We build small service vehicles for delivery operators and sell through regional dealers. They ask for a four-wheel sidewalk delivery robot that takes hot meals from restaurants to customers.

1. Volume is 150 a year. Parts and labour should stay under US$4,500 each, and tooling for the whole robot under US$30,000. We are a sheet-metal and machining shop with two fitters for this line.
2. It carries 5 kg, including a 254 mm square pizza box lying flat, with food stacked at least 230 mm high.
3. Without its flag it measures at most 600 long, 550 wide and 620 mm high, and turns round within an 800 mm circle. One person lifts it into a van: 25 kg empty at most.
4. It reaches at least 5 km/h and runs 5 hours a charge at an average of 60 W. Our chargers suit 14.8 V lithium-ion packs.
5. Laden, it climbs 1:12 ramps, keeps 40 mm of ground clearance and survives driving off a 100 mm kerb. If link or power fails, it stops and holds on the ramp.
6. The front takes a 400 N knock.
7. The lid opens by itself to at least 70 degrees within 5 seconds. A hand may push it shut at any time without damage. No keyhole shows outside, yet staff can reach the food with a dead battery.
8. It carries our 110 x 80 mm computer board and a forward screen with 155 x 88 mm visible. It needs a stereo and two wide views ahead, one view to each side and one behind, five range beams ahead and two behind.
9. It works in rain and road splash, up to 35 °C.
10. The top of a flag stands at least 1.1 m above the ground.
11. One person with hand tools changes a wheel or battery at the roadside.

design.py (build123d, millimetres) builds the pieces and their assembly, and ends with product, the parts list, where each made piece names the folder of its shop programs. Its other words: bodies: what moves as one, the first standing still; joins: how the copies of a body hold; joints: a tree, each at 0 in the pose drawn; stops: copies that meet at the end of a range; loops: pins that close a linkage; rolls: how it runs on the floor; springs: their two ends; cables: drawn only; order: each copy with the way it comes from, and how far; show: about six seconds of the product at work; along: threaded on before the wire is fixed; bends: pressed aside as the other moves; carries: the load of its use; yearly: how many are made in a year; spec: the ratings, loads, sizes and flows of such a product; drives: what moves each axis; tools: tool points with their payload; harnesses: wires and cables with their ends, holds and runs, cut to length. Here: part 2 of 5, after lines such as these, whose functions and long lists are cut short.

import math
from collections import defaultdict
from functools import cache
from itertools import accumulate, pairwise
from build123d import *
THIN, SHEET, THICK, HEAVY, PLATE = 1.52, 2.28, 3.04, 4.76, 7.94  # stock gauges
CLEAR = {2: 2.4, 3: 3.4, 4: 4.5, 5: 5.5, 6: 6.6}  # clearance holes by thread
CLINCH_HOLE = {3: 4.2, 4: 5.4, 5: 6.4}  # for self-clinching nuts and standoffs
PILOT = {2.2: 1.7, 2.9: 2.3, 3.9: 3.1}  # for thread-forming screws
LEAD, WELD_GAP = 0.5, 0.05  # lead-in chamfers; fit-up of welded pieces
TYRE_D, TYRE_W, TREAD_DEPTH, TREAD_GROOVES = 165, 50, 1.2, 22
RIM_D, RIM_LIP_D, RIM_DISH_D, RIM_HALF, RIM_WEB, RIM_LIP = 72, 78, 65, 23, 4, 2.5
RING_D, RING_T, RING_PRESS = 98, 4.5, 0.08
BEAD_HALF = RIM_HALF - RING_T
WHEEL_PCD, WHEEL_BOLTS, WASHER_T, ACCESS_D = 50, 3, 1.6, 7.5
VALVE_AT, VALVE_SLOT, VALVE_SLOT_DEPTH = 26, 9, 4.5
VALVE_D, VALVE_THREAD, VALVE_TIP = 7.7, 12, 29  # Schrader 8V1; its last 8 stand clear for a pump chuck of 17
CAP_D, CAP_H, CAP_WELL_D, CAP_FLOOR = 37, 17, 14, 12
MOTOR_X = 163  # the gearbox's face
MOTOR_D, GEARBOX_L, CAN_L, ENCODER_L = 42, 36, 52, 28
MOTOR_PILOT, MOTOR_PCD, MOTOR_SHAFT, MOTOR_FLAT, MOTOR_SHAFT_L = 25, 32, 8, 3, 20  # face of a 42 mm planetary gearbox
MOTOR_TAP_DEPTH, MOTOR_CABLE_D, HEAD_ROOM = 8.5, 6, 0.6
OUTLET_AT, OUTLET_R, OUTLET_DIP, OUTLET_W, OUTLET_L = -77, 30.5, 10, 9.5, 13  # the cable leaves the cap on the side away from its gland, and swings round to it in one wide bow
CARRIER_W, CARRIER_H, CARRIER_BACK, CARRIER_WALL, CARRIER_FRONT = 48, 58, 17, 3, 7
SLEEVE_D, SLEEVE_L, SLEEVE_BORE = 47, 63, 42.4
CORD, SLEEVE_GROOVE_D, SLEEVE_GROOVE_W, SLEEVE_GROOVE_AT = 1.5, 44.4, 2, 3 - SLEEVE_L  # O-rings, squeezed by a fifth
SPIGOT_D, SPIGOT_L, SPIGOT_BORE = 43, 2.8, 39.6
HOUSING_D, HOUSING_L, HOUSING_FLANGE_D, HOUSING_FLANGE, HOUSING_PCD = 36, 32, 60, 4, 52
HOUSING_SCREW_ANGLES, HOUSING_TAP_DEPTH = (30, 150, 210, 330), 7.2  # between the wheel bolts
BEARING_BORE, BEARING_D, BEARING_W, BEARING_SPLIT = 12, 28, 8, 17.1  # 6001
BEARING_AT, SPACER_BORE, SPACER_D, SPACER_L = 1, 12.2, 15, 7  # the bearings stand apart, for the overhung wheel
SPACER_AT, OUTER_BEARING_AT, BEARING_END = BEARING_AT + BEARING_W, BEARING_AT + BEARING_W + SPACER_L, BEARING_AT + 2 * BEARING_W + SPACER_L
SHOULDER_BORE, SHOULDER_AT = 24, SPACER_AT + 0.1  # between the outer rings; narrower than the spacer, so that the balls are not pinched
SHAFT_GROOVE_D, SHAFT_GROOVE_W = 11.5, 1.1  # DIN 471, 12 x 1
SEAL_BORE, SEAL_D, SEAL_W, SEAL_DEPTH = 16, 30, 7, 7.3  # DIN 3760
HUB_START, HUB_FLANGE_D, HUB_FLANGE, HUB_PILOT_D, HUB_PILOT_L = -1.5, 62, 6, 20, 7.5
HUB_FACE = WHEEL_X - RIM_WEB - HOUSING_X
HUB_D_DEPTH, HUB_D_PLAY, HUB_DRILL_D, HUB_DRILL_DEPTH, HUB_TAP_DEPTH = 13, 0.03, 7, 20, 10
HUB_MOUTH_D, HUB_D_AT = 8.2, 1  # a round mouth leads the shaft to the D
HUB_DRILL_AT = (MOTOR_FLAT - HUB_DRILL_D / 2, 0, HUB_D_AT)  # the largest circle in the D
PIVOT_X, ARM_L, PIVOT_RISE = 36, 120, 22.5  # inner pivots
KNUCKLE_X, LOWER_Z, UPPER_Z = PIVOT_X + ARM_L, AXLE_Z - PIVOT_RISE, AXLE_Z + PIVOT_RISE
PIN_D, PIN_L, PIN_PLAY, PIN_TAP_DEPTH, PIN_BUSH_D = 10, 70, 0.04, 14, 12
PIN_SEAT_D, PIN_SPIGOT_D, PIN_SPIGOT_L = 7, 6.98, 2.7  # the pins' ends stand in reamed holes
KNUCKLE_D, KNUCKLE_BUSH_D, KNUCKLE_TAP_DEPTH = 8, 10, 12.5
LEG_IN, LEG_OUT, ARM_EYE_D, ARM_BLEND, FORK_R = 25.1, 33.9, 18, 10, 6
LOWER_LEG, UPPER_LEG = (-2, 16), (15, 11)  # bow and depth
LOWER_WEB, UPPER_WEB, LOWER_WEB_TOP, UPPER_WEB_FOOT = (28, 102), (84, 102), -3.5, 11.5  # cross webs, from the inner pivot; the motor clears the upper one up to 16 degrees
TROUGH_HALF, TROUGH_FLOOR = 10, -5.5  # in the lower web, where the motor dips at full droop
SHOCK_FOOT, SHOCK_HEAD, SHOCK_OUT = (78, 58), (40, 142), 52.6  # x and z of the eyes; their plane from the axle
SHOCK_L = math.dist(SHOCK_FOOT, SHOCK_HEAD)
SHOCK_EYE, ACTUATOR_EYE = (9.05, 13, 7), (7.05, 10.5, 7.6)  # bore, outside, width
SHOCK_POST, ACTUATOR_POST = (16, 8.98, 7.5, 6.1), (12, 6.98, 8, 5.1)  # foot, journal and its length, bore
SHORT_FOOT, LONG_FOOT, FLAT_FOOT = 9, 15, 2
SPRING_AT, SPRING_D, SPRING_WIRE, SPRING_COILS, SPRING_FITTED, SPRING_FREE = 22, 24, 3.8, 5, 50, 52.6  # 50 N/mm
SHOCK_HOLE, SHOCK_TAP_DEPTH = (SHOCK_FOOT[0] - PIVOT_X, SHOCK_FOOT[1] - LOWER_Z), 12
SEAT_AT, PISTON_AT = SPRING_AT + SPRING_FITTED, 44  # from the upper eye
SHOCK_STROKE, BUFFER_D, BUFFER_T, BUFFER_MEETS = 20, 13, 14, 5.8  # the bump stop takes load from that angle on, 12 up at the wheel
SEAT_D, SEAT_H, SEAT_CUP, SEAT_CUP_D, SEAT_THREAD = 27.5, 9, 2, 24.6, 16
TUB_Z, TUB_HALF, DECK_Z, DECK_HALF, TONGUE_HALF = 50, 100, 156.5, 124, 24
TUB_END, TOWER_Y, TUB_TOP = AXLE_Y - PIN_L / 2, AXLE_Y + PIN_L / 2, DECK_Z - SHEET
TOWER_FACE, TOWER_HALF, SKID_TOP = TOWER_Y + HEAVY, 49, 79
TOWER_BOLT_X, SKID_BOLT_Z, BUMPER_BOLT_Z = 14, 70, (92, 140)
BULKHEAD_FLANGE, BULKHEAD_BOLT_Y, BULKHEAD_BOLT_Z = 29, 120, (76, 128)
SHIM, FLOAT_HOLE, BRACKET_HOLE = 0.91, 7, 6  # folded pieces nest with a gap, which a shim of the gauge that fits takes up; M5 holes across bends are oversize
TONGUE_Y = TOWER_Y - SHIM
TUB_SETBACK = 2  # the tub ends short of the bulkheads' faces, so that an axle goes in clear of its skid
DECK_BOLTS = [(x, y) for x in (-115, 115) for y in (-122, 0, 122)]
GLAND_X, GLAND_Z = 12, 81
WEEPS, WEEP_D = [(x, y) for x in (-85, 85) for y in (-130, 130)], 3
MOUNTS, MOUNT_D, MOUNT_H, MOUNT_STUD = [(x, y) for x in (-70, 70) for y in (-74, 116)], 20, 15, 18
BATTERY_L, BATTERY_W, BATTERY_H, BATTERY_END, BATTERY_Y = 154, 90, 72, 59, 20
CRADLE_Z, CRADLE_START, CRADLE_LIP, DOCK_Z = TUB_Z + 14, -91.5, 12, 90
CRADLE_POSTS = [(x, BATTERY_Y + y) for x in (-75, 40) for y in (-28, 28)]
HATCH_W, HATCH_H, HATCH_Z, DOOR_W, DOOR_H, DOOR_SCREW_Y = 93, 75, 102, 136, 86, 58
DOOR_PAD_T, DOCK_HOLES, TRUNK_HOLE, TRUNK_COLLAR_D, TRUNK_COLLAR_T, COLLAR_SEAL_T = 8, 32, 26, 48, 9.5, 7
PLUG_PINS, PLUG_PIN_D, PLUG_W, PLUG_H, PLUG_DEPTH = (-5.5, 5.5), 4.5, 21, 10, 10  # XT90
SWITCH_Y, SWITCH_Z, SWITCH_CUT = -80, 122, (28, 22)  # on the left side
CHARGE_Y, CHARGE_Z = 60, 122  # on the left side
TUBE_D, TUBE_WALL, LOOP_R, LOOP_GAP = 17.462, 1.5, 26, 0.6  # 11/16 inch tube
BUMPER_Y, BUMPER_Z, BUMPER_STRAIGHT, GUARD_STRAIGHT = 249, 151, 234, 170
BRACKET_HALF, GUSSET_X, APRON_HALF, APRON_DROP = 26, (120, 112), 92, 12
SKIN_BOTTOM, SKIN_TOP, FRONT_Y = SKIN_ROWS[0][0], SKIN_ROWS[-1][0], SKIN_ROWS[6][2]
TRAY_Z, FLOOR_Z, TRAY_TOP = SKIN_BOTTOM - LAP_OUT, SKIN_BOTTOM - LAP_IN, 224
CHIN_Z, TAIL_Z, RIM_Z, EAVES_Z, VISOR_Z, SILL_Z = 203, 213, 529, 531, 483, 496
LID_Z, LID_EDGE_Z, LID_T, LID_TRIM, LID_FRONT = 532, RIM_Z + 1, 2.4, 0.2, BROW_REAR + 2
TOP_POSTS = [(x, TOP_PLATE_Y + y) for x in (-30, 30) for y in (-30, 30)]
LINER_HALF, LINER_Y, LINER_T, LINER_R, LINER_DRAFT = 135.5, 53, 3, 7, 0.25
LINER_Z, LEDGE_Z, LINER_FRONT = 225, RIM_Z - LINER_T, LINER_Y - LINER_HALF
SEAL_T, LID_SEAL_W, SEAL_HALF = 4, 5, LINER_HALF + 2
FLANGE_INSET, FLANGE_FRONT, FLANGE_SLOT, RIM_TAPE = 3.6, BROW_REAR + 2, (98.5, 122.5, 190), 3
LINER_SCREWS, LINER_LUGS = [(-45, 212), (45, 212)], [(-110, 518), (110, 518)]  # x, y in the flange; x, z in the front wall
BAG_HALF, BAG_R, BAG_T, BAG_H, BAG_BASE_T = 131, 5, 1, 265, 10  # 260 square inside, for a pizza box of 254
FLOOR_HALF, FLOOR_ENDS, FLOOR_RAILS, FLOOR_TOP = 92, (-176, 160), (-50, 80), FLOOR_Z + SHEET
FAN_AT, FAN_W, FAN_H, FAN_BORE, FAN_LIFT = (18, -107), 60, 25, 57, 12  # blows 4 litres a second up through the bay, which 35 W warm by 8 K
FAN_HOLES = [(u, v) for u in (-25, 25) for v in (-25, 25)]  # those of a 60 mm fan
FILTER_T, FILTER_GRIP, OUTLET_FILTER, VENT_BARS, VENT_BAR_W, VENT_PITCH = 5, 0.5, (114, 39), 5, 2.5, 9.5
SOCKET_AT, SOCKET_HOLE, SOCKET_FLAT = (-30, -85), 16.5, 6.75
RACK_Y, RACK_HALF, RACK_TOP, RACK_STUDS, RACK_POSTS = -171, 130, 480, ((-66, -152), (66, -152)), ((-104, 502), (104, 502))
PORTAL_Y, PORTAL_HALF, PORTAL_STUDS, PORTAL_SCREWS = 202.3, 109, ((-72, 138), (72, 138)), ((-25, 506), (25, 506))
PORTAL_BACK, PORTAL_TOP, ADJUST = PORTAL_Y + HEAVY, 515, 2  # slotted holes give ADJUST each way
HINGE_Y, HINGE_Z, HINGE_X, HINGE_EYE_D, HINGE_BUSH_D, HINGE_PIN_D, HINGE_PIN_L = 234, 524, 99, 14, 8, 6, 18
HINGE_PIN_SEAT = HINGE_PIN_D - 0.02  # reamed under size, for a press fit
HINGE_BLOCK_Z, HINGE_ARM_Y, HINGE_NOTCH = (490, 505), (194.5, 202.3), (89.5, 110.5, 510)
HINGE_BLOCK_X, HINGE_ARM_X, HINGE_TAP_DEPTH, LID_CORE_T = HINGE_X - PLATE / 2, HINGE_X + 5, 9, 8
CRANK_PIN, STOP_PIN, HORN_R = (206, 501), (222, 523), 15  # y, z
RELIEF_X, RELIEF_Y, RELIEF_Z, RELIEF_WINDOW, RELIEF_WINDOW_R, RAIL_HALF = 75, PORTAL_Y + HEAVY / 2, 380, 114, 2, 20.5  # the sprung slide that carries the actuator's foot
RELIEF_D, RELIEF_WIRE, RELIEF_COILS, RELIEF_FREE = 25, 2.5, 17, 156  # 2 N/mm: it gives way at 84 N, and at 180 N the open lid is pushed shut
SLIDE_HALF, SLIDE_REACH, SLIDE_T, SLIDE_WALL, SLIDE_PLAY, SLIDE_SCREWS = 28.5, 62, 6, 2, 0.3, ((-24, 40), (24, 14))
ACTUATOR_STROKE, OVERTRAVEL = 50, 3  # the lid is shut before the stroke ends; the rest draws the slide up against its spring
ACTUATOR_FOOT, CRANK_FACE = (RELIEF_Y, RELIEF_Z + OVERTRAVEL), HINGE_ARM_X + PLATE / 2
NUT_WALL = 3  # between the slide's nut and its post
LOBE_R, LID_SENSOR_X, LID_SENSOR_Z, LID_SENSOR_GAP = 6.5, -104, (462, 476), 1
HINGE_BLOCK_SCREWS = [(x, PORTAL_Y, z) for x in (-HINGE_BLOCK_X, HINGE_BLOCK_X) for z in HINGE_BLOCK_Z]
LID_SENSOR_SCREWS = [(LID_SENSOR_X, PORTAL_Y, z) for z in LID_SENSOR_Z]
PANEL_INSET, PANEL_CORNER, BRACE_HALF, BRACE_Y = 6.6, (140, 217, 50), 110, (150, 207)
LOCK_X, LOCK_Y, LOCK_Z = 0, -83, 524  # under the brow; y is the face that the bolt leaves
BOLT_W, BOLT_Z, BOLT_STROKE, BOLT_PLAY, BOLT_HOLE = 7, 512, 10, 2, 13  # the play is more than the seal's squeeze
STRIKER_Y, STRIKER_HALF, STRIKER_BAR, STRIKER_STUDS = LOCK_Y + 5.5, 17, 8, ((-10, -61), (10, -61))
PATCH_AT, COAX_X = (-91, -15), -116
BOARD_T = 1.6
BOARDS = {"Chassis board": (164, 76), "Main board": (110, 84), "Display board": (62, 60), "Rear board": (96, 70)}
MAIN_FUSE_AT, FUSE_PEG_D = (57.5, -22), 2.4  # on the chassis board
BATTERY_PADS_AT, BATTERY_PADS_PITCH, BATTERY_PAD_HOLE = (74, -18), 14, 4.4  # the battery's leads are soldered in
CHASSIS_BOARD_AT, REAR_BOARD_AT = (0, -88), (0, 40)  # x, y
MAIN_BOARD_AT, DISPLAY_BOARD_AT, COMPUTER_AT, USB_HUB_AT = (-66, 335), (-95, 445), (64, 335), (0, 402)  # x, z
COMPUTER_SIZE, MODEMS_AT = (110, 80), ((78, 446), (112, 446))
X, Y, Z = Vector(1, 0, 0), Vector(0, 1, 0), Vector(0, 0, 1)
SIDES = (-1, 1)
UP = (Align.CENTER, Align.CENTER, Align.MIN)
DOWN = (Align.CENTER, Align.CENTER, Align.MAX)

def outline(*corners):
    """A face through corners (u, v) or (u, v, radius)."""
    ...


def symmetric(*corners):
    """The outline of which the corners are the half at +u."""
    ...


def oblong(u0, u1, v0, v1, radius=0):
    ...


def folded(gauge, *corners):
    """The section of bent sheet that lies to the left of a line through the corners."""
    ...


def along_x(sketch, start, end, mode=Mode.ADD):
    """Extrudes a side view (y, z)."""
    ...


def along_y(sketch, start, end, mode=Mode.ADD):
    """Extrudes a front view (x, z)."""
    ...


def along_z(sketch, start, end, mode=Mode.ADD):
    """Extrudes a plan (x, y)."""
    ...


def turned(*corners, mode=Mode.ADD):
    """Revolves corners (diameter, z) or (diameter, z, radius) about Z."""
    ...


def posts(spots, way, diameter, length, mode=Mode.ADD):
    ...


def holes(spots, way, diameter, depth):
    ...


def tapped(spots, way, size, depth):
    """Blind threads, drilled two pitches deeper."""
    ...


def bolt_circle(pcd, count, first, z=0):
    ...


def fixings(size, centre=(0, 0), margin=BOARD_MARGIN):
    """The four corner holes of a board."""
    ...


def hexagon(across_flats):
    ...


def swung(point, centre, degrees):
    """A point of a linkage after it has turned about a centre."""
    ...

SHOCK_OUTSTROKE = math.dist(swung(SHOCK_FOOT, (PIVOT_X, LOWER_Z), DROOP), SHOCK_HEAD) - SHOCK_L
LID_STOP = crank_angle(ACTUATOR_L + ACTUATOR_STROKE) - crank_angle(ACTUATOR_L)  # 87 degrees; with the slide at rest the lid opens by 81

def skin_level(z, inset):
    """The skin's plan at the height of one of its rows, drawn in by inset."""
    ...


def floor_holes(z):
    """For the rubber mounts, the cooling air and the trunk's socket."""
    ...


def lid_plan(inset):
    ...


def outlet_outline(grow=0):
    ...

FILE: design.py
# ---------------------------------------------------------------- wheel
def tyre_section(inset):
    """Corners (diameter, z, radius) of the tyre's outside, drawn in by inset."""
    half = [(RIM_D, BEAD_HALF - inset), (RING_D + 1 + inset, BEAD_HALF - inset), (RING_D + 8 + inset, TYRE_W / 2 - inset, 9 - inset), (TYRE_D - 5 - 2 * inset, TYRE_W / 2 - inset, 18 - inset)]
    return [*half, (TYRE_D + 0.4 - 2 * inset, 0, 40 - inset), *[(c[0], -c[1], *c[2:]) for c in reversed(half)]]


@cache
def make_tyre():
    with BuildPart() as groove:  # one slanting groove on the shoulder
        along_x(outline((0, 8), (2.6, 8), (17, 18), (21, 24), (19, 24), (14.4, 18)), 55, 90)
        turned(*tyre_section(TREAD_DEPTH), mode=Mode.SUBTRACT)
    with BuildPart() as tyre:
        turned(*tyre_section(0))
        with PolarLocations(0, TREAD_GROOVES):
            add([groove.part, groove.part.mirror(Plane.XY)], mode=Mode.SUBTRACT)
        for z in (-6, -2, 2, 6):  # grooves round the crown
            floor = TYRE_D - 2 * TREAD_DEPTH
            turned((floor, z - 0.6), (floor, z + 0.6), (TYRE_D + 2, z + 0.6), (TYRE_D + 2, z - 0.6), mode=Mode.SUBTRACT)
        turned(*tyre_section(4.5), mode=Mode.SUBTRACT)
    return tyre.part


@cache
def make_inner_tube():
    with BuildPart() as tube:
        turned(*tyre_section(4.6))
        turned(*[(max(c[0], RIM_D + 2.4), *c[1:]) for c in tyre_section(5.8)], mode=Mode.SUBTRACT)
        posts([(VALVE_AT, 0, 0)], X, 5, RIM_D / 2 - VALVE_AT + 0.6)
        posts([(VALVE_AT, 0, -3)], Z, 6, VALVE_TIP - VALVE_THREAD + 3)  # angled stem
        add(Pos(VALVE_AT, 0) * make_valve(), mode=Mode.SUBTRACT)
    return tube.part


@cache
def make_valve():
    root = VALVE_TIP - VALVE_THREAD
    with BuildPart() as valve:
        turned((0, 0), (4.4, 0), (4.4, 3), (3, 3), (3, root), (VALVE_D, root), (VALVE_D, VALVE_TIP - LEAD), (VALVE_D - 1, VALVE_TIP), (5, VALVE_TIP), (5, VALVE_TIP - 3), (2, VALVE_TIP - 3), (2, VALVE_TIP - LEAD), (0, VALVE_TIP - LEAD))
    return valve.part


RIM_SEAT = [(RIM_D - 1, 0), (RIM_D, LEAD), (RIM_D, RIM_HALF - RIM_LIP), (RIM_LIP_D, RIM_HALF - RIM_LIP), (RIM_LIP_D, RIM_HALF)]
RIM_DISH = [(RIM_DISH_D + 8, RIM_HALF), (RIM_DISH_D, RIM_HALF - 4), (RIM_DISH_D, RIM_WEB, 0.8), (HUB_PILOT_D, RIM_WEB)]
RIM_PILOT = [(HUB_PILOT_D + 1, 0), (HUB_PILOT_D, LEAD)]
RING_BORE, RING_STEP = RIM_D - RING_PRESS, RING_T - RIM_LIP
RING_OUTSIDE = [(RING_D - 2, RING_T), (RING_D, RING_T - 1), (RING_D, 0)]
RING_INSIDE = [(RIM_LIP_D + 0.4, RING_T), (RIM_LIP_D + 0.4, RING_STEP), (RING_BORE + 1, RING_STEP), (RING_BORE, RING_STEP - LEAD), (RING_BORE, 0)]
CAP_OUTSIDE = [(CAP_D - 3, CAP_H), (CAP_D, CAP_H - 1.5), (CAP_D, 0)]
CAP_WELL = [(CAP_WELL_D + 6, CAP_H), (CAP_WELL_D, CAP_H - 3), (CAP_WELL_D, CAP_FLOOR)]


def valve_slot():
    return outline((VALVE_AT - VALVE_SLOT / 2, -VALVE_SLOT / 2, 4.4), (46, -VALVE_SLOT / 2), (46, VALVE_SLOT / 2), (VALVE_AT - VALVE_SLOT / 2, VALVE_SLOT / 2, 4.4))


@cache
def make_rim_half():
    with BuildPart() as rim:
        turned(*RIM_SEAT, *RIM_DISH, *reversed(RIM_PILOT))
        holes(bolt_circle(WHEEL_PCD, WHEEL_BOLTS, 180), Z, CLEAR[6], RIM_WEB)
        holes(housing_screws(0)[::2], Z, CLEAR[4], RIM_WEB)  # back to back, each clearance hole meets a tapped one
        holes(housing_screws(0)[1::2], Z, 4, RIM_WEB)
        along_z(valve_slot(), 0, VALVE_SLOT_DEPTH, Mode.SUBTRACT)
    return rim.part


@cache
def make_bead_ring():
    with BuildPart() as ring:
        turned(*RING_OUTSIDE, *reversed(RING_INSIDE))
    return ring.part


@cache
def make_hub_cap():
    with BuildPart() as cap:
        turned(*CAP_OUTSIDE, (CLEAR[5], 0), (CLEAR[5], CAP_FLOOR), *reversed(CAP_WELL))
    return cap.part


# ---------------------------------------------------------------- wheel drive
HUB_BACK, HUB_TIP, SEAL_FLOOR = HUB_FACE - HUB_FLANGE, HUB_FACE + HUB_PILOT_L, HOUSING_L - SEAL_DEPTH
HUB_SHAFT = [(BEARING_BORE - 1, HUB_START), (BEARING_BORE, HUB_START + LEAD), (BEARING_BORE, BEARING_END), (SEAL_BORE - 1.4, BEARING_END), (SEAL_BORE, BEARING_END + 1.5),
             (SEAL_BORE, HUB_BACK, 0.8), (HUB_FLANGE_D - 1, HUB_BACK), (HUB_FLANGE_D, HUB_BACK + LEAD), (HUB_FLANGE_D, HUB_FACE)]
HUB_NOSE = [(HUB_PILOT_D - 1.1, HUB_TIP), (HUB_PILOT_D - 0.1, HUB_TIP - LEAD), (HUB_PILOT_D - 0.1, HUB_FACE)]
HOUSING_OUTSIDE = [(HOUSING_D - 1, HOUSING_L), (HOUSING_D, HOUSING_L - LEAD), (HOUSING_D, HOUSING_FLANGE, 2), (HOUSING_FLANGE_D, HOUSING_FLANGE), (HOUSING_FLANGE_D, 0)]
HOUSING_SPIGOT = [(SPIGOT_D - 0.66, -SPIGOT_L), (SPIGOT_D - 0.06, 0.3 - SPIGOT_L), (SPIGOT_D - 0.06, 0)]
HOUSING_BORE = [(SEAL_D + 0.8, HOUSING_L), (SEAL_D, HOUSING_L - 1), (SEAL_D, SEAL_FLOOR), (BEARING_D + 0.6, SEAL_FLOOR), (BEARING_D, SEAL_FLOOR - 0.3), (BEARING_D, OUTER_BEARING_AT), (SHOULDER_BORE, OUTER_BEARING_AT)]
HOUSING_RECESS = [(SPIGOT_BORE, -SPIGOT_L), (SPIGOT_BORE, HEAD_ROOM), (BEARING_D + 0.6, HEAD_ROOM), (BEARING_D, HEAD_ROOM + 0.3), (BEARING_D, SHOULDER_AT), (SHOULDER_BORE, SHOULDER_AT)]
CARRIER_BORE = [(SLEEVE_BORE + 1, -SLEEVE_L), (SLEEVE_BORE, LEAD - SLEEVE_L), (SLEEVE_BORE, 0)]
CARRIER_REGISTER = [(SPIGOT_D + 1, CARRIER_FRONT), (SPIGOT_D, CARRIER_FRONT - LEAD), (SPIGOT_D, CARRIER_WALL), (MOTOR_PILOT + 0.1, CARRIER_WALL), (MOTOR_PILOT + 0.1, 0)]


def housing_screws(z):
    return [bolt_circle(HOUSING_PCD, 1, angle, z)[0] for angle in HOUSING_SCREW_ANGLES]


def shaft_section(play=0):
    with BuildSketch() as section:
        Circle(MOTOR_SHAFT / 2 + play)
        add(oblong(MOTOR_FLAT + play, 10, -5, 5), mode=Mode.SUBTRACT)
    return section.sketch


@cache
def make_hub():
    with BuildPart() as hub:
        turned((0, HUB_START), *HUB_SHAFT, *reversed(HUB_NOSE), (0, HUB_TIP))
        turned((SHAFT_GROOVE_D, BEARING_AT - SHAFT_GROOVE_W), (14, BEARING_AT - SHAFT_GROOVE_W), (14, BEARING_AT), (SHAFT_GROOVE_D, BEARING_AT), mode=Mode.SUBTRACT)
        holes([(0, 0, HUB_START)], Z, HUB_MOUTH_D, HUB_D_AT - HUB_START)
        along_z(shaft_section(HUB_D_PLAY), HUB_D_AT, HUB_D_AT + HUB_D_DEPTH, Mode.SUBTRACT)  # the gearbox drives through this D
        holes([HUB_DRILL_AT], Z, HUB_DRILL_D, HUB_DRILL_DEPTH)
        tapped([(0, 0, HUB_TIP)], -Z, 5, HUB_TAP_DEPTH)
        holes(bolt_circle(WHEEL_PCD, WHEEL_BOLTS, 0, HUB_BACK), Z, 6, HUB_FLANGE)  # tapped, so that the wheel goes on from outside
        holes(housing_screws(HUB_BACK), Z, ACCESS_D, HUB_FLANGE)  # the housing's screws go in through these
    return hub.part


@cache
def make_bearing_housing():
    with BuildPart() as housing:
        turned(*HOUSING_OUTSIDE, *reversed(HOUSING_SPIGOT), *HOUSING_RECESS, *reversed(HOUSING_BORE))
        holes(housing_screws(0), Z, CLEAR[4], HOUSING_FLANGE)
    return housing.part


@cache
def make_bearing_spacer():
    with BuildPart() as spacer:  # between the inner rings
        turned((SPACER_BORE, 0), (SPACER_D, 0), (SPACER_D, SPACER_L), (SPACER_BORE, SPACER_L))
    return spacer.part


def carrier_outline():
    return oblong(-CARRIER_H / 2, CARRIER_H / 2, -CARRIER_W / 2, CARRIER_W / 2, 1.5)


@cache
def make_motor_carrier():
    """Z runs outward from the gearbox's face, and X is up."""
    with BuildPart() as carrier:
        along_z(carrier_outline(), -CARRIER_BACK, CARRIER_FRONT)
        Cylinder(SLEEVE_D / 2, SLEEVE_L, align=DOWN)
        turned((0, -SLEEVE_L), *CARRIER_BORE, *reversed(CARRIER_REGISTER), (0, CARRIER_FRONT), mode=Mode.SUBTRACT)
        holes([(0, 0, SLEEVE_GROOVE_AT)], Z, SLEEVE_GROOVE_D, SLEEVE_GROOVE_W)  # an O-ring closes the sleeve round the motor
        holes(bolt_circle(MOTOR_PCD, 4, 45), Z, CLEAR[4], CARRIER_WALL)
        tapped(housing_screws(CARRIER_FRONT), -Z, 4, HOUSING_TAP_DEPTH)
        for side in SIDES:
            tapped([(s * PIVOT_RISE, side * CARRIER_W / 2, KNUCKLE_X - MOTOR_X) for s in SIDES], -Y * side, 6, KNUCKLE_TAP_DEPTH)
    return carrier.part


@cache
def make_gearmotor():
    with BuildPart() as motor:
        Cylinder(MOTOR_D / 2, GEARBOX_L + CAN_L, align=DOWN)
        chamfer(motor.edges().filter_by(GeomType.CIRCLE), LEAD)
        Cylinder(MOTOR_PILOT / 2, 2.5, align=UP)
        holes(bolt_circle(MOTOR_PCD, 4, 45), -Z, 4, MOTOR_TAP_DEPTH)
        holes([(0, 0, -7)], Z, MOTOR_SHAFT + 0.1, 10)
    return motor.part


@cache
def make_encoder():
    with BuildPart() as encoder:  # spring-applied brake and Hall encoder under one sealed cap
        with Locations((0, 0, -GEARBOX_L - CAN_L)):
            Cylinder(MOTOR_D * 0.47, ENCODER_L, align=DOWN)
        fillet(encoder.edges().sort_by(Axis.Z)[0], 2)
        along_z(Pos(OUTLET_R / 2, 0) * oblong(-(OUTLET_R + OUTLET_W) / 2, (OUTLET_R + OUTLET_W) / 2, -OUTLET_W / 2, OUTLET_W / 2, 4.5), OUTLET_AT, OUTLET_AT + OUTLET_L)  # grips the cable's jacket
        along_z(oblong(0, MOTOR_D / 2 + 3, -OUTLET_W / 2, OUTLET_W / 2, 1), -GEARBOX_L - CAN_L - 4, OUTLET_AT)  # duct for its cores
        holes([(0, 0, -GEARBOX_L - CAN_L)], Z, MOTOR_D, CAN_L)
    return encoder.part


@cache
def make_gearmotor_shaft():
    with BuildPart() as shaft:
        posts([(0, 0, -7)], Z, MOTOR_SHAFT, 12)
        along_z(shaft_section(), 5, MOTOR_SHAFT_L)
        chamfer(shaft.faces().sort_by(Axis.Z)[-1].edges(), 0.4)
    return shaft.part


# ---------------------------------------------------------------- suspension
BUSH_SEATS = ((0, PIN_BUSH_D), (ARM_L, KNUCKLE_BUSH_D))
PIN_TIP = PIN_L / 2 + PIN_SPIGOT_L
PIN_END = [(PIN_SPIGOT_D - 0.6, PIN_TIP), (PIN_SPIGOT_D, PIN_TIP - 0.3), (PIN_SPIGOT_D, PIN_L / 2), (PIN_D - PIN_PLAY - 0.4, PIN_L / 2), (PIN_D - PIN_PLAY, PIN_L / 2 - 0.6)]


def arm_outline(bow, depth):
    with BuildSketch() as side:
        SlotArc(Edge.make_three_point_arc((0, 0), (ARM_L / 2, bow), (ARM_L, 0)), depth)
        with Locations((0, 0), (ARM_L, 0)):
            Circle(ARM_EYE_D / 2)
        fillet(side.vertices().filter_by_position(Axis.X, 1, ARM_L - 1), ARM_BLEND)
    return side.sketch


def fork_gaps(web):
    return [oblong(-30, web[0], -LEG_IN, LEG_IN, FORK_R), oblong(web[1], ARM_L + 30, -LEG_IN, LEG_IN, FORK_R)]


def wishbone(leg, web):
    """An H: two bowed legs with a bush seat at each end, and a web between them."""
    along_y(arm_outline(*leg), -LEG_OUT, LEG_OUT)
    for gap in fork_gaps(web):
        along_z(gap, -30, 30, Mode.SUBTRACT)
    for x, diameter in BUSH_SEATS:
        holes([(x, -LEG_OUT, 0)], Y, diameter, 2 * LEG_OUT)


@cache
def make_lower_arm():
    with BuildPart() as arm:
        wishbone(LOWER_LEG, LOWER_WEB)
        along_z(oblong(0, ARM_L, -LEG_IN, LEG_IN), LOWER_WEB_TOP, 30, Mode.SUBTRACT)  # room for the motor
        along_z(oblong(0, ARM_L, -TROUGH_HALF, TROUGH_HALF), TROUGH_FLOOR, LOWER_WEB_TOP, Mode.SUBTRACT)
        for side in SIDES:
            tapped([(SHOCK_HOLE[0], side * LEG_OUT, SHOCK_HOLE[1])], -Y * side, 6, SHOCK_TAP_DEPTH)  # in both legs, so that it fits any corner
    return arm.part


@cache
def make_upper_arm():
    with BuildPart() as arm:
        wishbone(UPPER_LEG, UPPER_WEB)
        along_z(oblong(0, ARM_L, -LEG_IN, LEG_IN), -30, UPPER_WEB_FOOT, Mode.SUBTRACT)  # room for the motor
    return arm.part


@cache
def make_arm_pin():
    with BuildPart() as pin:
        turned((0, PIN_TIP), *PIN_END, *[(diameter, -z) for diameter, z in reversed(PIN_END)], (0, -PIN_TIP))
        for side in SIDES:
            tapped([(0, 0, side * PIN_TIP)], -Z * side, 5, PIN_TAP_DEPTH)
    return pin.part


def eye(z, bore, outside, width):
    posts([(0, -width / 2, z)], Y, outside, width)
    holes([(0, -width, z)], Y, bore, 2 * width)


def eye_post_outline(sizes, length):
    foot, journal, reach, _ = sizes
    return [(journal - 0.4, length + reach), (journal, length + reach - 0.2), (journal, length), (foot - 1, length), (foot, length - LEAD), (foot, 0)]


def eye_post(sizes, length):
    """A screw clamps its wide foot, and an eye turns on its journal."""
    *_, reach, bore = sizes
    turned(*eye_post_outline(sizes, length), (bore, 0), (bore, length + reach))


@cache
def make_short_eye_post():
    with BuildPart() as post:
        eye_post(SHOCK_POST, SHORT_FOOT)
    return post.part


@cache
def make_long_eye_post():
    with BuildPart() as post:
        eye_post(SHOCK_POST, LONG_FOOT)
    return post.part


@cache
def make_actuator_post():
    with BuildPart() as post:
        eye_post(ACTUATOR_POST, FLAT_FOOT)
    return post.part


@cache
def make_damper():
    with BuildPart() as damper:
        posts([(0, 0, 9)], Z, SPRING_D, SPRING_AT - 9)
        chamfer(damper.edges().sort_by(Axis.Z)[0], 4)
        posts([(0, 0, SPRING_AT)], Z, 14, SPRING_FITTED + SHOCK_OUTSTROKE - SHOCK_STROKE)
        posts([(0, 0, 0)], Z, 7, 9)
        eye(0, *SHOCK_EYE)
        holes([(0, 0, 20)], Z, 11.1, PISTON_AT + SHOCK_OUTSTROKE - 20)
        holes([(0, 0, 20)], Z, 5.1, 60)
    return damper.part


@cache
def make_damper_rod():
    with BuildPart() as rod:
        posts([(0, 0, PISTON_AT)], -Z, 11, 5)
        posts([(0, 0, PISTON_AT)], Z, 5, SEAT_AT - PISTON_AT)
        posts([(0, 0, SEAT_AT)], Z, SEAT_THREAD, 10)
        posts([(0, 0, SEAT_AT)], Z, 7, SHOCK_L - SEAT_AT)
        eye(SHOCK_L, *SHOCK_EYE)
    return rod.part


@cache
def make_spring():
    with BuildPart() as spring:
        Cylinder(SPRING_D / 2, SPRING_FITTED, align=UP)
        Cylinder(SPRING_D / 2 - SPRING_WIRE, SPRING_FITTED, align=UP, mode=Mode.SUBTRACT)
    return spring.part


@cache
def make_spring_seat():
    with BuildPart() as seat:
        turned((SEAT_THREAD, 0), (SEAT_D, 0), (SEAT_D, SEAT_H - LEAD), (SEAT_D - 1, SEAT_H), (SEAT_CUP_D, SEAT_H), (SEAT_CUP_D, SEAT_H - SEAT_CUP), (SEAT_THREAD, SEAT_H - SEAT_CUP))
    return seat.part


# ---------------------------------------------------------------- frame
TUB_POSTS = fixings(BOARDS["Chassis board"], CHASSIS_BOARD_AT)
PIVOTS = [(s * PIVOT_X, z) for s in SIDES for z in (LOWER_Z, UPPER_Z)]


def socket_cut():
    """The hole for an M12 panel socket, whose flats keep it from turning."""
    with BuildSketch() as cut:
        Circle(SOCKET_HOLE / 2)
        Rectangle(2 * SOCKET_FLAT + 0.4, SOCKET_HOLE + 2, mode=Mode.INTERSECT)
    return cut.sketch

@cache
def make_tub():
    nose, end = TOWER_FACE + THICK, TUB_END - TUB_SETBACK
    with BuildPart() as tub:
        brim = TUB_TOP - THICK
        along_y(folded(THICK, (-DECK_HALF, brim), (-TUB_HALF, brim), (-TUB_HALF, TUB_Z), (TUB_HALF, TUB_Z), (TUB_HALF, brim), (DECK_HALF, brim)), -end, end)
        along_x(folded(THICK, (-nose, SKID_TOP), (-nose, TUB_Z), (nose, TUB_Z), (nose, SKID_TOP)), -TONGUE_HALF, TONGUE_HALF)  # skids under the axles
        along_x(Pos(BATTERY_Y, HATCH_Z) * oblong(-HATCH_W / 2, HATCH_W / 2, -HATCH_H / 2, HATCH_H / 2, 3), -TUB_HALF, THICK - TUB_HALF, Mode.SUBTRACT)
        along_x(Pos(SWITCH_Y, SWITCH_Z) * oblong(-SWITCH_CUT[0] / 2, SWITCH_CUT[0] / 2, -SWITCH_CUT[1] / 2, SWITCH_CUT[1] / 2), TUB_HALF - THICK, TUB_HALF, Mode.SUBTRACT)
        along_x(Pos(CHARGE_Y, CHARGE_Z) * socket_cut(), TUB_HALF - THICK, TUB_HALF, Mode.SUBTRACT)
        holes([(x, y, TUB_Z) for x, y in WEEPS], Z, WEEP_D, THICK)
        holes([(-TUB_HALF, BATTERY_Y + s * DOOR_SCREW_Y, HATCH_Z) for s in SIDES], X, CLINCH_HOLE[4], THICK)
        holes([(-TUB_HALF, s * BULKHEAD_BOLT_Y, z) for s in SIDES for z in BULKHEAD_BOLT_Z], X, FLOAT_HOLE, 2 * TUB_HALF)
        holes([(s * TOWER_BOLT_X, -nose, SKID_BOLT_Z) for s in SIDES], Y, FLOAT_HOLE, 2 * nose)
        holes([(x, y, brim) for x, y in DECK_BOLTS], Z, FLOAT_HOLE, THICK)
        holes([(x, y, TUB_Z) for x, y in TUB_POSTS + CRADLE_POSTS], Z, CLINCH_HOLE[3], THICK)
    return tub.part


@cache
def make_bulkhead():
    half, inner, bottom = TUB_HALF - THICK - SHIM, TUB_END - BULKHEAD_FLANGE, TUB_Z + THICK + 0.5
    with BuildPart() as wall:
        along_z(folded(THICK, (half, inner), (half, TUB_END), (-half, TUB_END), (-half, inner)), bottom + 4, TUB_TOP - 1)
        along_y(oblong(8 - half, half - 8, bottom, bottom + 10), TUB_END - THICK, TUB_END)
        holes([(x, TUB_END, z) for x, z in PIVOTS], -Y, PIN_SEAT_D, THICK)
        holes([(s * GLAND_X, TUB_END, GLAND_Z) for s in SIDES], -Y, 12.3, THICK)
        holes([(-half, BULKHEAD_BOLT_Y, z) for z in BULKHEAD_BOLT_Z], X, CLINCH_HOLE[5], 2 * half)
    return wall.part


@cache
def make_bulkhead_shim():
    with BuildPart() as shim:
        with BuildSketch():
            add(oblong(-10, 10, BULKHEAD_BOLT_Z[0] - 10, TUB_TOP - 1, 3))
            with Locations([(0, z) for z in BULKHEAD_BOLT_Z]):
                Circle(FLOAT_HOLE / 2, mode=Mode.SUBTRACT)
        extrude(amount=SHIM)
    return shim.part


@cache
def make_deck_shim():
    with BuildPart() as shim:
        with BuildSketch():
            RectangleRounded(2 * TONGUE_HALF, 20, 3)
            with GridLocations(2 * TOWER_BOLT_X, 0, 2, 1):
                Circle(FLOAT_HOLE / 2, mode=Mode.SUBTRACT)
        extrude(amount=SHIM)
    return shim.part


@cache
def make_shock_tower():
    with BuildPart() as tower:
        with BuildSketch(Plane.XZ.offset(-TOWER_FACE)):
            add(symmetric((TONGUE_HALF + 1, TUB_Z + 8, 2), (TONGUE_HALF + 3, TUB_Z + 1, 2), (TOWER_HALF - 4, TUB_Z + 1, 8), (TOWER_HALF - 4, 118, 20), (TOWER_HALF, 130, 20), (TOWER_HALF, 151, 9)))
            with Locations(PIVOTS):
                Circle(PIN_SEAT_D / 2, mode=Mode.SUBTRACT)
            for (x, z), diameter in (((TOWER_BOLT_X, BUMPER_BOLT_Z[1]), FLOAT_HOLE), (SHOCK_HEAD, CLEAR[6])):
                with Locations((-x, z), (x, z)):
                    Circle(diameter / 2, mode=Mode.SUBTRACT)
            with Locations([(s * TOWER_BOLT_X, z) for s in SIDES for z in (SKID_BOLT_Z, BUMPER_BOLT_Z[0])]):
                Circle(CLINCH_HOLE[5] / 2, mode=Mode.SUBTRACT)
        extrude(amount=HEAVY)
    return tower.part


@cache
def make_deck():
    with BuildPart() as deck:
        along_z(oblong(-DECK_HALF, DECK_HALF, -TUB_END, TUB_END, 3), TUB_TOP, DECK_Z)
        along_x(folded(SHEET, (TONGUE_Y, 130), (TONGUE_Y, DECK_Z), (-TONGUE_Y, DECK_Z), (-TONGUE_Y, 130)), -TONGUE_HALF, TONGUE_HALF)
        holes([(x, y, TUB_TOP) for x, y in DECK_BOLTS], Z, CLINCH_HOLE[5], SHEET)
        holes([(x, y, TUB_TOP) for x, y in MOUNTS], Z, CLEAR[6], SHEET)
        holes([(*SOCKET_AT, TUB_TOP)], Z, TRUNK_HOLE, SHEET)
        holes([(s * TOWER_BOLT_X, -TOWER_Y, BUMPER_BOLT_Z[1]) for s in SIDES], Y, CLINCH_HOLE[5], 2 * TOWER_Y)
    return deck.part


@cache
def make_trunk_collar():
    return make_ring(TRUNK_HOLE, TRUNK_COLLAR_D, TRUNK_COLLAR_T)  # stands on the deck round the trunk's plug


@cache
def make_collar_seal():
    return make_ring(TRUNK_HOLE, TRUNK_COLLAR_D, COLLAR_SEAL_T)  # the under-tray squeezes it by three tenths


def plug_outline(grow=0, radius=0):
    return oblong(-PLUG_W / 2 - grow, PLUG_W / 2 + grow, -PLUG_H / 2 - grow, PLUG_H / 2 + grow, radius)


@cache
def make_battery_tray():
    half, end, top = BATTERY_W / 2 + 0.5 + THIN, BATTERY_END + THIN, BATTERY_H + 0.8 + 2 * THIN
    with BuildPart() as tray:  # its lips hold the battery down
        along_x(Pos(BATTERY_Y, CRADLE_Z) * folded(THIN, (CRADLE_LIP - half, top), (-half, top), (-half, 0), (half, 0), (half, top), (half - CRADLE_LIP, top)), CRADLE_START, BATTERY_END - 8)
        along_y(folded(THIN, (0, CRADLE_Z), (end, CRADLE_Z), (end, DOCK_Z + 12)), BATTERY_Y - 24, BATTERY_Y + 24)  # end stop, which carries the plug
        along_x(Pos(BATTERY_Y, DOCK_Z) * plug_outline(0.4, 1), BATTERY_END, end, Mode.SUBTRACT)
        holes([(BATTERY_END, BATTERY_Y + s * DOCK_HOLES / 2, DOCK_Z) for s in SIDES], X, CLEAR[3], THIN)
        holes([(x, y, CRADLE_Z) for x, y in CRADLE_POSTS], Z, CLEAR[3], THIN)
    return tray.part


@cache
def make_battery_door():
    with BuildPart() as door:
        with BuildSketch():
            RectangleRounded(DOOR_W, DOOR_H, 8)
            with GridLocations(2 * DOOR_SCREW_Y, 0, 2, 1):
                Circle(CLEAR[4] / 2, mode=Mode.SUBTRACT)
        extrude(amount=SHEET)
    return door.part


@cache
def make_door_pad():
    with BuildPart() as pad:  # plugs the hatch; the battery squeezes it by three eighths
        with BuildSketch():
            RectangleRounded(HATCH_W + 2, HATCH_H + 2, 4)
        extrude(amount=DOOR_PAD_T)
    return pad.part


def tube_loop(straight):
    """A flat loop of tube."""
    half = straight / 2  # the ends butt in the middle of the lower rail
    with BuildLine() as path:
        Line((LOOP_GAP / 2, 0, -LOOP_R), (half, 0, -LOOP_R))
        ThreePointArc((half, 0, -LOOP_R), (half + LOOP_R, 0, 0), (half, 0, LOOP_R))
        Line((half, 0, LOOP_R), (-half, 0, LOOP_R))
        ThreePointArc((-half, 0, LOOP_R), (-half - LOOP_R, 0, 0), (-half, 0, -LOOP_R))
        Line((-half, 0, -LOOP_R), (-LOOP_GAP / 2, 0, -LOOP_R))
    with BuildSketch(Plane((LOOP_GAP / 2, 0, -LOOP_R), z_dir=X)) as section:
        Circle(TUBE_D / 2)
        Circle(TUBE_D / 2 - TUBE_WALL, mode=Mode.SUBTRACT)
    sweep(section.sketch, path.wire())


@cache
def make_bumper():
    with BuildPart() as bumper:
        tube_loop(BUMPER_STRAIGHT)
    return bumper.part


@cache
def make_rear_guard():
    with BuildPart() as guard:
        tube_loop(GUARD_STRAIGHT)
    return guard.part


@cache
def make_bumper_gusset():
    inner = LOOP_R - TUBE_D / 2 - WELD_GAP
    with BuildPart() as gusset:
        with BuildSketch(Plane.XZ):
            SlotCenterToCenter(BUMPER_STRAIGHT, 2 * inner)
            add(outline((GUSSET_X[0], inner + 1), (GUSSET_X[1], -inner - 1), (200, -inner - 1), (200, inner + 1)), mode=Mode.INTERSECT)
        extrude(amount=SHEET / 2, both=True)
    return gusset.part


@cache
def make_bumper_apron():
    top = -LOOP_R - TUBE_D / 2 - WELD_GAP
    with BuildPart() as apron:
        along_y(symmetric((APRON_HALF, top), (APRON_HALF - 16, top - APRON_DROP, 8)), -SHEET / 2, SHEET / 2)
    return apron.part


@cache
def make_bumper_bracket():
    low, high, tip = BUMPER_BOLT_Z[0] - 10, BUMPER_BOLT_Z[1] + 12, BUMPER_Y - 3
    with BuildPart() as bracket:
        along_z(folded(THICK, (-BRACKET_HALF, tip), (-BRACKET_HALF, TOWER_FACE), (BRACKET_HALF, TOWER_FACE), (BRACKET_HALF, tip)), low, 200)
        cheek = outline((200, low), (226, low, 4), (tip, 108, 4), (tip, BUMPER_Z + LOOP_R + 5), (tip - 15, BUMPER_Z + LOOP_R + 5, 4), (225, high, 3), (200, high))
        along_x(cheek, -40, 40, Mode.INTERSECT)
        holes([(-40, BUMPER_Y, BUMPER_Z + s * LOOP_R) for s in SIDES], X, TUBE_D + 2 * WELD_GAP, 80)  # saddles for the rails
        holes([(s * TOWER_BOLT_X, TOWER_FACE, z) for s in SIDES for z in BUMPER_BOLT_Z], Y, BRACKET_HOLE, THICK)
    return bracket.part


# ---------------------------------------------------------------- inside the body
FLOOR_POSTS = fixings(BOARDS["Rear board"], REAR_BOARD_AT)
FAN_POSTS = [(FAN_AT[0] + u, FAN_AT[1] + v) for u, v in FAN_HOLES]
RACK_BOARDS = [fixings(BOARDS["Main board"], MAIN_BOARD_AT), fixings(BOARDS["Display board"], DISPLAY_BOARD_AT), fixings(COMPUTER_SIZE, COMPUTER_AT)]


@cache
def make_floor_plate():
    with BuildPart() as floor:
        along_z(oblong(8 - FLOOR_HALF, FLOOR_HALF - 8, *FLOOR_ENDS, 14), FLOOR_Z, FLOOR_TOP)
        along_y(folded(SHEET, (-FLOOR_HALF, LINER_Z), (-FLOOR_HALF, FLOOR_Z), (FLOOR_HALF, FLOOR_Z), (FLOOR_HALF, LINER_Z)), *FLOOR_RAILS)  # the liner stands on these rails
        floor_holes(FLOOR_Z - 1)
        for side in SIDES:  # flats keep the socket from turning
            along_z(Pos(SOCKET_AT) * oblong(side * (SOCKET_FLAT + 0.1), side * SOCKET_HOLE, -8, 8), FLOOR_Z, FLOOR_TOP)
        with Locations((*FAN_AT, FLOOR_Z)), GridLocations(VENT_PITCH, 0, VENT_BARS, 1):  # the filter lies on these bars
            Box(VENT_BAR_W, FAN_W, SHEET, align=UP)
        holes([(x, y, FLOOR_Z) for x, y in RACK_STUDS + PORTAL_STUDS], Z, 4, SHEET)
        holes([(x, y, FLOOR_Z) for x, y in FLOOR_POSTS + FAN_POSTS], Z, CLINCH_HOLE[3], SHEET)
    return floor.part


@cache
def make_vent_filter():
    with BuildPart() as mat:  # open-cell foam, 30 pores an inch, keeps spray and dust out of the cooling air
        Cylinder(FAN_BORE / 2 + FILTER_GRIP, FILTER_T, align=UP)
    return mat.part


@cache
def make_outlet_filter():
    with BuildPart() as mat:  # the same foam, behind the louvres
        along_z(outlet_outline(FILTER_GRIP), 0, FILTER_T)
    return mat.part


@cache
def make_fan_stand():
    with BuildPart() as stand:  # a duct from the floor to the fan
        with BuildSketch():
            RectangleRounded(FAN_W + 2, FAN_W + 2, 6)
            Circle(FAN_BORE / 2, mode=Mode.SUBTRACT)
            with Locations(FAN_HOLES):
                Circle(CLINCH_HOLE[3] / 2 + 0.3, mode=Mode.SUBTRACT)
        extrude(amount=FAN_LIFT)
        for size in ((FAN_W, 2, 3), (2, FAN_W, 3)):  # a cross keeps the filter down
            block((0, 0, FILTER_T), size)
    return stand.part


@cache
def make_electronics_plate():
    front, (ear, top) = RACK_Y - THIN, RACK_POSTS[1]
    with BuildPart() as rack:
        along_x(folded(THIN, (front, RACK_TOP), (front, FLOOR_TOP), (-140, FLOOR_TOP)), -RACK_HALF, RACK_HALF)
        along_y(symmetric((84, 170), (84, 235, 10), (RACK_HALF, 285, 10), (RACK_HALF, RACK_TOP, 6), (ear + 6, top + 6, 4), (ear - 6, top + 6, 4), (ear - 10, RACK_TOP, 6), (58, RACK_TOP, 6), (58, 418, 8)), -200, -100, Mode.INTERSECT)
        along_y(oblong(-64, 64, 205, 284, 10), front, RACK_Y, Mode.SUBTRACT)  # way for cables and air
        holes([(x, front, z) for board in RACK_BOARDS for x, z in board], Y, CLINCH_HOLE[3], THIN)
        holes([(x, front, z) for x, z in RACK_POSTS], Y, CLEAR[3], THIN)
        holes([(x, y, FLOOR_TOP) for x, y in RACK_STUDS], Z, CLEAR[4], THIN)
    return rack.part


@cache
def make_hinge_frame():
    """Its left upright is the relief slide's rail, and bears the actuator's thrust on the overhung hinge pin."""
    back, knee, inner, outer, ear = PORTAL_BACK, 222, RELIEF_X - RAIL_HALF, RELIEF_X + RAIL_HALF, -PORTAL_HALF
    step, width, height = ACTUATOR_FOOT[1] - ACTUATOR_STROKE - SLIDE_REACH, RELIEF_D / 2 + RELIEF_WINDOW_R, RELIEF_WINDOW / 2
    left = [(84, 170), (84, 235, 10), (HINGE_X, 260, 10), (HINGE_X, step), (outer, step), (outer, 481), (HINGE_X, 481), (HINGE_X, PORTAL_TOP, 3)]
    right = [(-HINGE_X, PORTAL_TOP, 3), (-HINGE_X, 490, 3), (ear, 482, 3), (ear, 452, 5), (-outer, 436, 5), (-outer, 252, 10), (-84, 235, 10), (-84, 170)]
    with BuildSketch() as slots:
        with Locations(*PORTAL_SCREWS):
            SlotCenterToCenter(2 * ADJUST, CLEAR[3], rotation=90)
    with BuildPart() as portal:
        along_x(folded(HEAVY, (126, FLOOR_TOP), (back - knee + FLOOR_TOP, FLOOR_TOP), (back, knee), (back, PORTAL_TOP)), ear, PORTAL_HALF)
        along_y(outline(*left, *right), 100, 220, Mode.INTERSECT)
        for window in (oblong(-66, inner, 240, 497, 10), Pos(RELIEF_X, RELIEF_Z) * oblong(-width, width, -height, height, RELIEF_WINDOW_R), slots.sketch):
            along_y(window, PORTAL_Y, back, Mode.SUBTRACT)
        along_y(oblong(-inner, inner, 185, 255), 150, 220, Mode.SUBTRACT)  # cables pass here under the liner
        along_z(oblong(-inner, inner, 100, 180), 170, 200, Mode.SUBTRACT)
        holes(HINGE_BLOCK_SCREWS, Y, CLEAR[4], HEAVY)
        holes(LID_SENSOR_SCREWS, Y, CLEAR[3], HEAVY)
        holes([(x, y, FLOOR_TOP) for x, y in PORTAL_STUDS], Z, CLEAR[4], HEAVY)
    return portal.part


@cache
def make_slide_half():
    """Two of these, face to face, close round the rail and its spring. Y runs along the rail."""
    bore, face, rail = RELIEF_D + 1, CRANK_FACE - RELIEF_X, RAIL_HALF + SLIDE_PLAY
    with BuildPart() as half:
        along_z(oblong(-SLIDE_HALF, SLIDE_HALF, -SLIDE_REACH, SLIDE_REACH, 3), 0, SLIDE_T)
        posts([(0, -SLIDE_REACH, 0)], Y, bore + 2 * SLIDE_WALL, 2 * SLIDE_REACH)
        posts([(face, 0, 0)], -X, 16, face)  # boss for the actuator's post
        along_z(oblong(-40, 40, -70, 70), -20, 0, Mode.SUBTRACT)
        along_z(oblong(-rail, rail, -70, 70), 0, HEAVY / 2 + SLIDE_PLAY, Mode.SUBTRACT)
        holes([(0, -RELIEF_WINDOW / 2, 0)], Y, bore, RELIEF_WINDOW)
        holes([(face, 0, 0)], -X, CLEAR[5], 11)
        along_x(hexagon(8.3), face - NUT_WALL - 6.6, face - NUT_WALL, Mode.SUBTRACT)  # holds the nut
        holes([(u, v, 0) for u, v in SLIDE_SCREWS], Z, CLEAR[3], SLIDE_T)
        holes([(u, -v, 0) for u, v in SLIDE_SCREWS], Z, PILOT[2.9], SLIDE_T)
    return half.part


@cache
def make_relief_spring():
    return make_ring(RELIEF_D - 2 * RELIEF_WIRE, RELIEF_D, RELIEF_WINDOW - OVERTRAVEL)


def hinge_block_outline():
    """The arm's stop pin meets the horn on top of the eye."""
    back, rest = PORTAL_BACK, swung(STOP_PIN, (HINGE_Y, HINGE_Z), -LID_STOP)
    face = -HINGE_PIN_D / 2
    horn = Pos(HINGE_Y, HINGE_Z) * Rot(0, 0, math.degrees(math.atan2(rest[1] - HINGE_Z, rest[0] - HINGE_Y))) * outline((0, face), (HORN_R, face, 1), (HORN_R - 2.5, face - 5.5, 2), (3, face - 7.5, 4), (-3, face - 3))
    with BuildSketch() as side:
        add(outline((back, 483), (220, 483, 2), (220, 511, 2), (228, 511.5, 4), (HINGE_Y + 4, HINGE_Z - 5), (HINGE_Y - 4, HINGE_Z), (226, 519, 3), (back, 519, 2)))
        add(horn)
        with Locations((HINGE_Y, HINGE_Z)):
            Circle(HINGE_EYE_D / 2)
    return side.sketch


@cache
def make_hinge_block():
    with BuildPart() as block:
        along_x(hinge_block_outline(), -PLATE / 2, PLATE / 2)
        holes([(-PLATE / 2, HINGE_Y, HINGE_Z)], X, HINGE_PIN_SEAT, PLATE)  # the pin is pressed in, so that no key undoes the hinge
        tapped([(0, PORTAL_BACK, z) for z in HINGE_BLOCK_Z], Y, 4, HINGE_TAP_DEPTH)
    return block.part


def hinge_arm_outline():
    nose, rear, low = HINGE_ARM_Y[0] - 3.5, CRANK_PIN[0] + LOBE_R, CRANK_PIN[1] - LOBE_R
    with BuildSketch() as side:
        add(outline((nose, LID_Z), (nose, 522, 6), (CRANK_PIN[0] - 4.5, low, LOBE_R), (rear, low, 1.5), (rear, 515, 4), (HINGE_Y, HINGE_Z - 6), (HINGE_Y, HINGE_Z + 5), (213, HINGE_Z + 5), (210, LID_Z)))
        with Locations((HINGE_Y, HINGE_Z)):
            Circle(HINGE_EYE_D / 2)
    return side.sketch


@cache
def make_hinge_arm():
    """The left one's lobe is the actuator's crank; the right one's is the lid sensor's target."""
    with BuildPart() as arm:
        along_x(hinge_arm_outline(), -PLATE / 2, PLATE / 2)
        for spot, diameter in (((HINGE_Y, HINGE_Z), HINGE_BUSH_D), (CRANK_PIN, 5), (STOP_PIN, HINGE_PIN_SEAT)):
            holes([(-PLATE / 2, *spot)], X, diameter, PLATE)
        tapped([(0, y, LID_Z) for y in HINGE_ARM_Y], -Z, 4, HINGE_TAP_DEPTH)
    return arm.part


def hinge_holes():
    """For the arms' screws, through panel and brace."""
    holes([(s * HINGE_ARM_X, y, LID_Z) for s in SIDES for y in HINGE_ARM_Y], Z, CLEAR[4], THIN + SHEET)


def lid_panel_plan():
    """Its rear corners are eased, where the skin comes down lowest."""
    return lid_plan(PANEL_INSET) & symmetric((PANEL_CORNER[0], FRONT_Y), PANEL_CORNER)


@cache
def make_lid_panel():
    with BuildPart() as panel:
        with BuildSketch(Plane.XY.offset(LID_Z)):
            add(lid_panel_plan())
            add(oblong(COAX_X - 3, COAX_X + 3, 196, 230, 2.5), mode=Mode.SUBTRACT)  # the way out for the aerial's lead
            for spots, diameter in ((TOP_POSTS, CLINCH_HOLE[3]), (STRIKER_STUDS, 4)):
                with Locations(*spots):
                    Circle(diameter / 2, mode=Mode.SUBTRACT)
        extrude(amount=THIN)
        hinge_holes()
    return panel.part


@cache
def make_striker():
    sill, window = BOLT_Z - BOLT_PLAY, BOLT_W / 2 + BOLT_PLAY + 1
    with BuildSketch() as slots:  # it is set to the lock on assembly
        with Locations(*STRIKER_STUDS):
            SlotCenterToCenter(2 * ADJUST, CLEAR[4], rotation=90)
    with BuildPart() as striker:
        along_x(folded(THIN, (STRIKER_STUDS[0][1] + 9, LID_Z), (STRIKER_Y, LID_Z), (STRIKER_Y, sill - STRIKER_BAR)), LOCK_X - STRIKER_HALF, LOCK_X + STRIKER_HALF)
        along_y(oblong(LOCK_X - STRIKER_HALF, LOCK_X + STRIKER_HALF, sill - STRIKER_BAR, 600, 6), -100, 0, Mode.INTERSECT)
        along_y(oblong(LOCK_X - window, LOCK_X + window, sill, sill + 2 * window, 0.5), STRIKER_Y, STRIKER_Y + THIN, Mode.SUBTRACT)
        along_z(slots.sketch, LID_Z - THIN, LID_Z, Mode.SUBTRACT)
    return striker.part


@cache
def make_lid_brace():
    with BuildPart() as brace:  # spreads the driven arm's moment across the panel
        along_z(oblong(-BRACE_HALF, BRACE_HALF, *BRACE_Y, 5), LID_Z + THIN, LID_Z + THIN + SHEET)
        hinge_holes()
    return brace.part


@cache
def make_lid_core():
    bay, front, rear = PATCH_AT[0] + 16, PATCH_AT[1] - 18, PATCH_AT[1] + 18
    with BuildPart() as core:
        with BuildSketch(Plane.XY.offset(LID_Z + THIN)):
            add(outline((-104, LID_FRONT, 2), (104, LID_FRONT, 2), (104, BRACE_Y[0] - 1, 5), (-104, BRACE_Y[0] - 1, 5), (-104, rear, 2), (bay, rear, 3), (bay, front, 3), (-104, front, 2)))
            with Locations(TOP_POSTS):
                Circle(5, mode=Mode.SUBTRACT)
        extrude(amount=LID_CORE_T)
    return core.part


def hold_plan(half, radius):
    """The hold's square plan, half wide."""
    return oblong(-half, half, LINER_Y - half, LINER_Y + half, radius)


def liner_body(inset, top):
    """The liner's tapered body, drawn in by inset."""
    with BuildPart() as body:
        shrink = inset + (LEDGE_Z - LINER_Z - inset) * math.tan(math.radians(LINER_DRAFT))
        extrude(Plane.XY.offset(LINER_Z + inset) * hold_plan(LINER_HALF - shrink, 0), top - LINER_Z - inset)
        draft(body.faces().filter_by(Axis.Z, reverse=True), Plane.XY.offset(LINER_Z + inset), -LINER_DRAFT)
        fillet(body.edges().filter_by_position(Axis.Z, LINER_Z - 1, top - 1), LINER_R - inset)
    return body.part


def rim_plan(grow=0):
    return skin_level(EAVES_Z, FLANGE_INSET - grow) & oblong(-200, 200, FLANGE_FRONT - grow, 300)


def liner_flange():
    """Roofs the electronics. It lies flush with the shell's rim, so that rain runs off outward."""
    inner, outer, front = FLANGE_SLOT
    with BuildSketch() as flange:
        add(rim_plan())
        for side in SIDES:
            add(oblong(side * inner, side * outer, front, 240, 3.3), mode=Mode.SUBTRACT)  # for the hinge arms
    return flange.sketch


@cache
def make_liner():
    with BuildPart() as liner:
        add(liner_body(0, LEDGE_Z + 1))
        along_z(liner_flange(), LEDGE_Z, RIM_Z)
        add(liner_body(LINER_T, LEDGE_Z + 10), mode=Mode.SUBTRACT)
        fillet(liner.faces().sort_by(Axis.Z)[-1].inner_wires()[0].edges(), LINER_T)
        holes([(x, y, LEDGE_Z) for x, y in LINER_SCREWS], Z, CLEAR[3], LINER_T)
        holes([(x, LINER_FRONT, z) for x, z in LINER_LUGS], Y, CLEAR[3], LINER_T + 1)
        holes([(LOCK_X, LINER_FRONT, BOLT_Z + BOLT_W / 2)], Y, BOLT_HOLE, LINER_T + 1)
    return liner.part


def rim_tape():
    """Lines the shell's rim and the hood's apron; the liner's flange squeezes it by a third."""
    along_z(rim_plan(RIM_TAPE) - rim_plan(), LEDGE_Z, RIM_Z)


@cache
def make_rim_seal():
    with BuildPart() as tape:
        rim_tape()
        along_z(oblong(-FLANGE_SLOT[1], FLANGE_SLOT[1], FLANGE_SLOT[2], 240), LEDGE_Z, RIM_Z, Mode.SUBTRACT)
    return tape.part


@cache
def make_tail_seal():
    with BuildPart() as tape:  # between the hinges
        rim_tape()
        along_z(oblong(-HINGE_NOTCH[0], HINGE_NOTCH[0], FLANGE_SLOT[2], 240), LEDGE_Z, RIM_Z, Mode.INTERSECT)
    return tape.part


@cache
def make_lid_seal():
    _, outer, front = FLANGE_SLOT
    with BuildPart() as seal:  # soft semi-closed EPDM, 4 kPa; the shut lid squeezes it by a quarter
        with BuildSketch(Plane.XY.offset(LID_Z - SEAL_T)):
            add([oblong(side * x, side * (x + LID_SEAL_W), front - 2, 240) for side in SIDES for x in (HINGE_NOTCH[0] - LID_SEAL_W, outer)])  # dams beside the hinges
            add(lid_panel_plan(), mode=Mode.INTERSECT)
            add(hold_plan(SEAL_HALF, LINER_R + 2))
            add(hold_plan(SEAL_HALF - LID_SEAL_W, LINER_R + 2 - LID_SEAL_W), mode=Mode.SUBTRACT)
        extrude(amount=SEAL_T)
    return seal.part


@cache
def make_bag_wall():
    with BuildPart() as wall:
        with BuildSketch():
            add(hold_plan(BAG_HALF, BAG_R))
            add(hold_plan(BAG_HALF - BAG_T, BAG_R - BAG_T), mode=Mode.SUBTRACT)
            add(oblong(-0.25, 0.25, LINER_Y, 300), mode=Mode.SUBTRACT)  # taped seam
        extrude(amount=BAG_H)
    return wall.part


@cache
def make_bag_base():
    with BuildPart() as base:
        along_z(hold_plan(BAG_HALF - BAG_T, BAG_R - BAG_T), 0, BAG_BASE_T)
    return base.part


def bare_board(name):
    with BuildPart() as board:
        with BuildSketch():
            Rectangle(*BOARDS[name])
            with Locations(fixings(BOARDS[name])):
                Circle(1.6, mode=Mode.SUBTRACT)
        extrude(amount=BOARD_T)
    return board.part


def make_chassis_board():
    with BuildPart() as board:
        add(bare_board("Chassis board"))
        holes([(*MAIN_FUSE_AT, 0)], Z, FUSE_PEG_D, BOARD_T)
        holes([(BATTERY_PADS_AT[0], BATTERY_PADS_AT[1] + s * BATTERY_PADS_PITCH / 2, 0) for s in SIDES], Z, BATTERY_PAD_HOLE, BOARD_T)
    return board.part


def make_main_board():
    return bare_board("Main board")


def make_display_board():
    return bare_board("Display board")


def make_rear_board():
    return bare_board("Rear board")


# ---------------------------------------------------------------- bought units
def block(at, size, mode=Mode.ADD):
    """A box that stands on a point."""
    with Locations(at):
        Box(*size, align=UP, mode=mode)
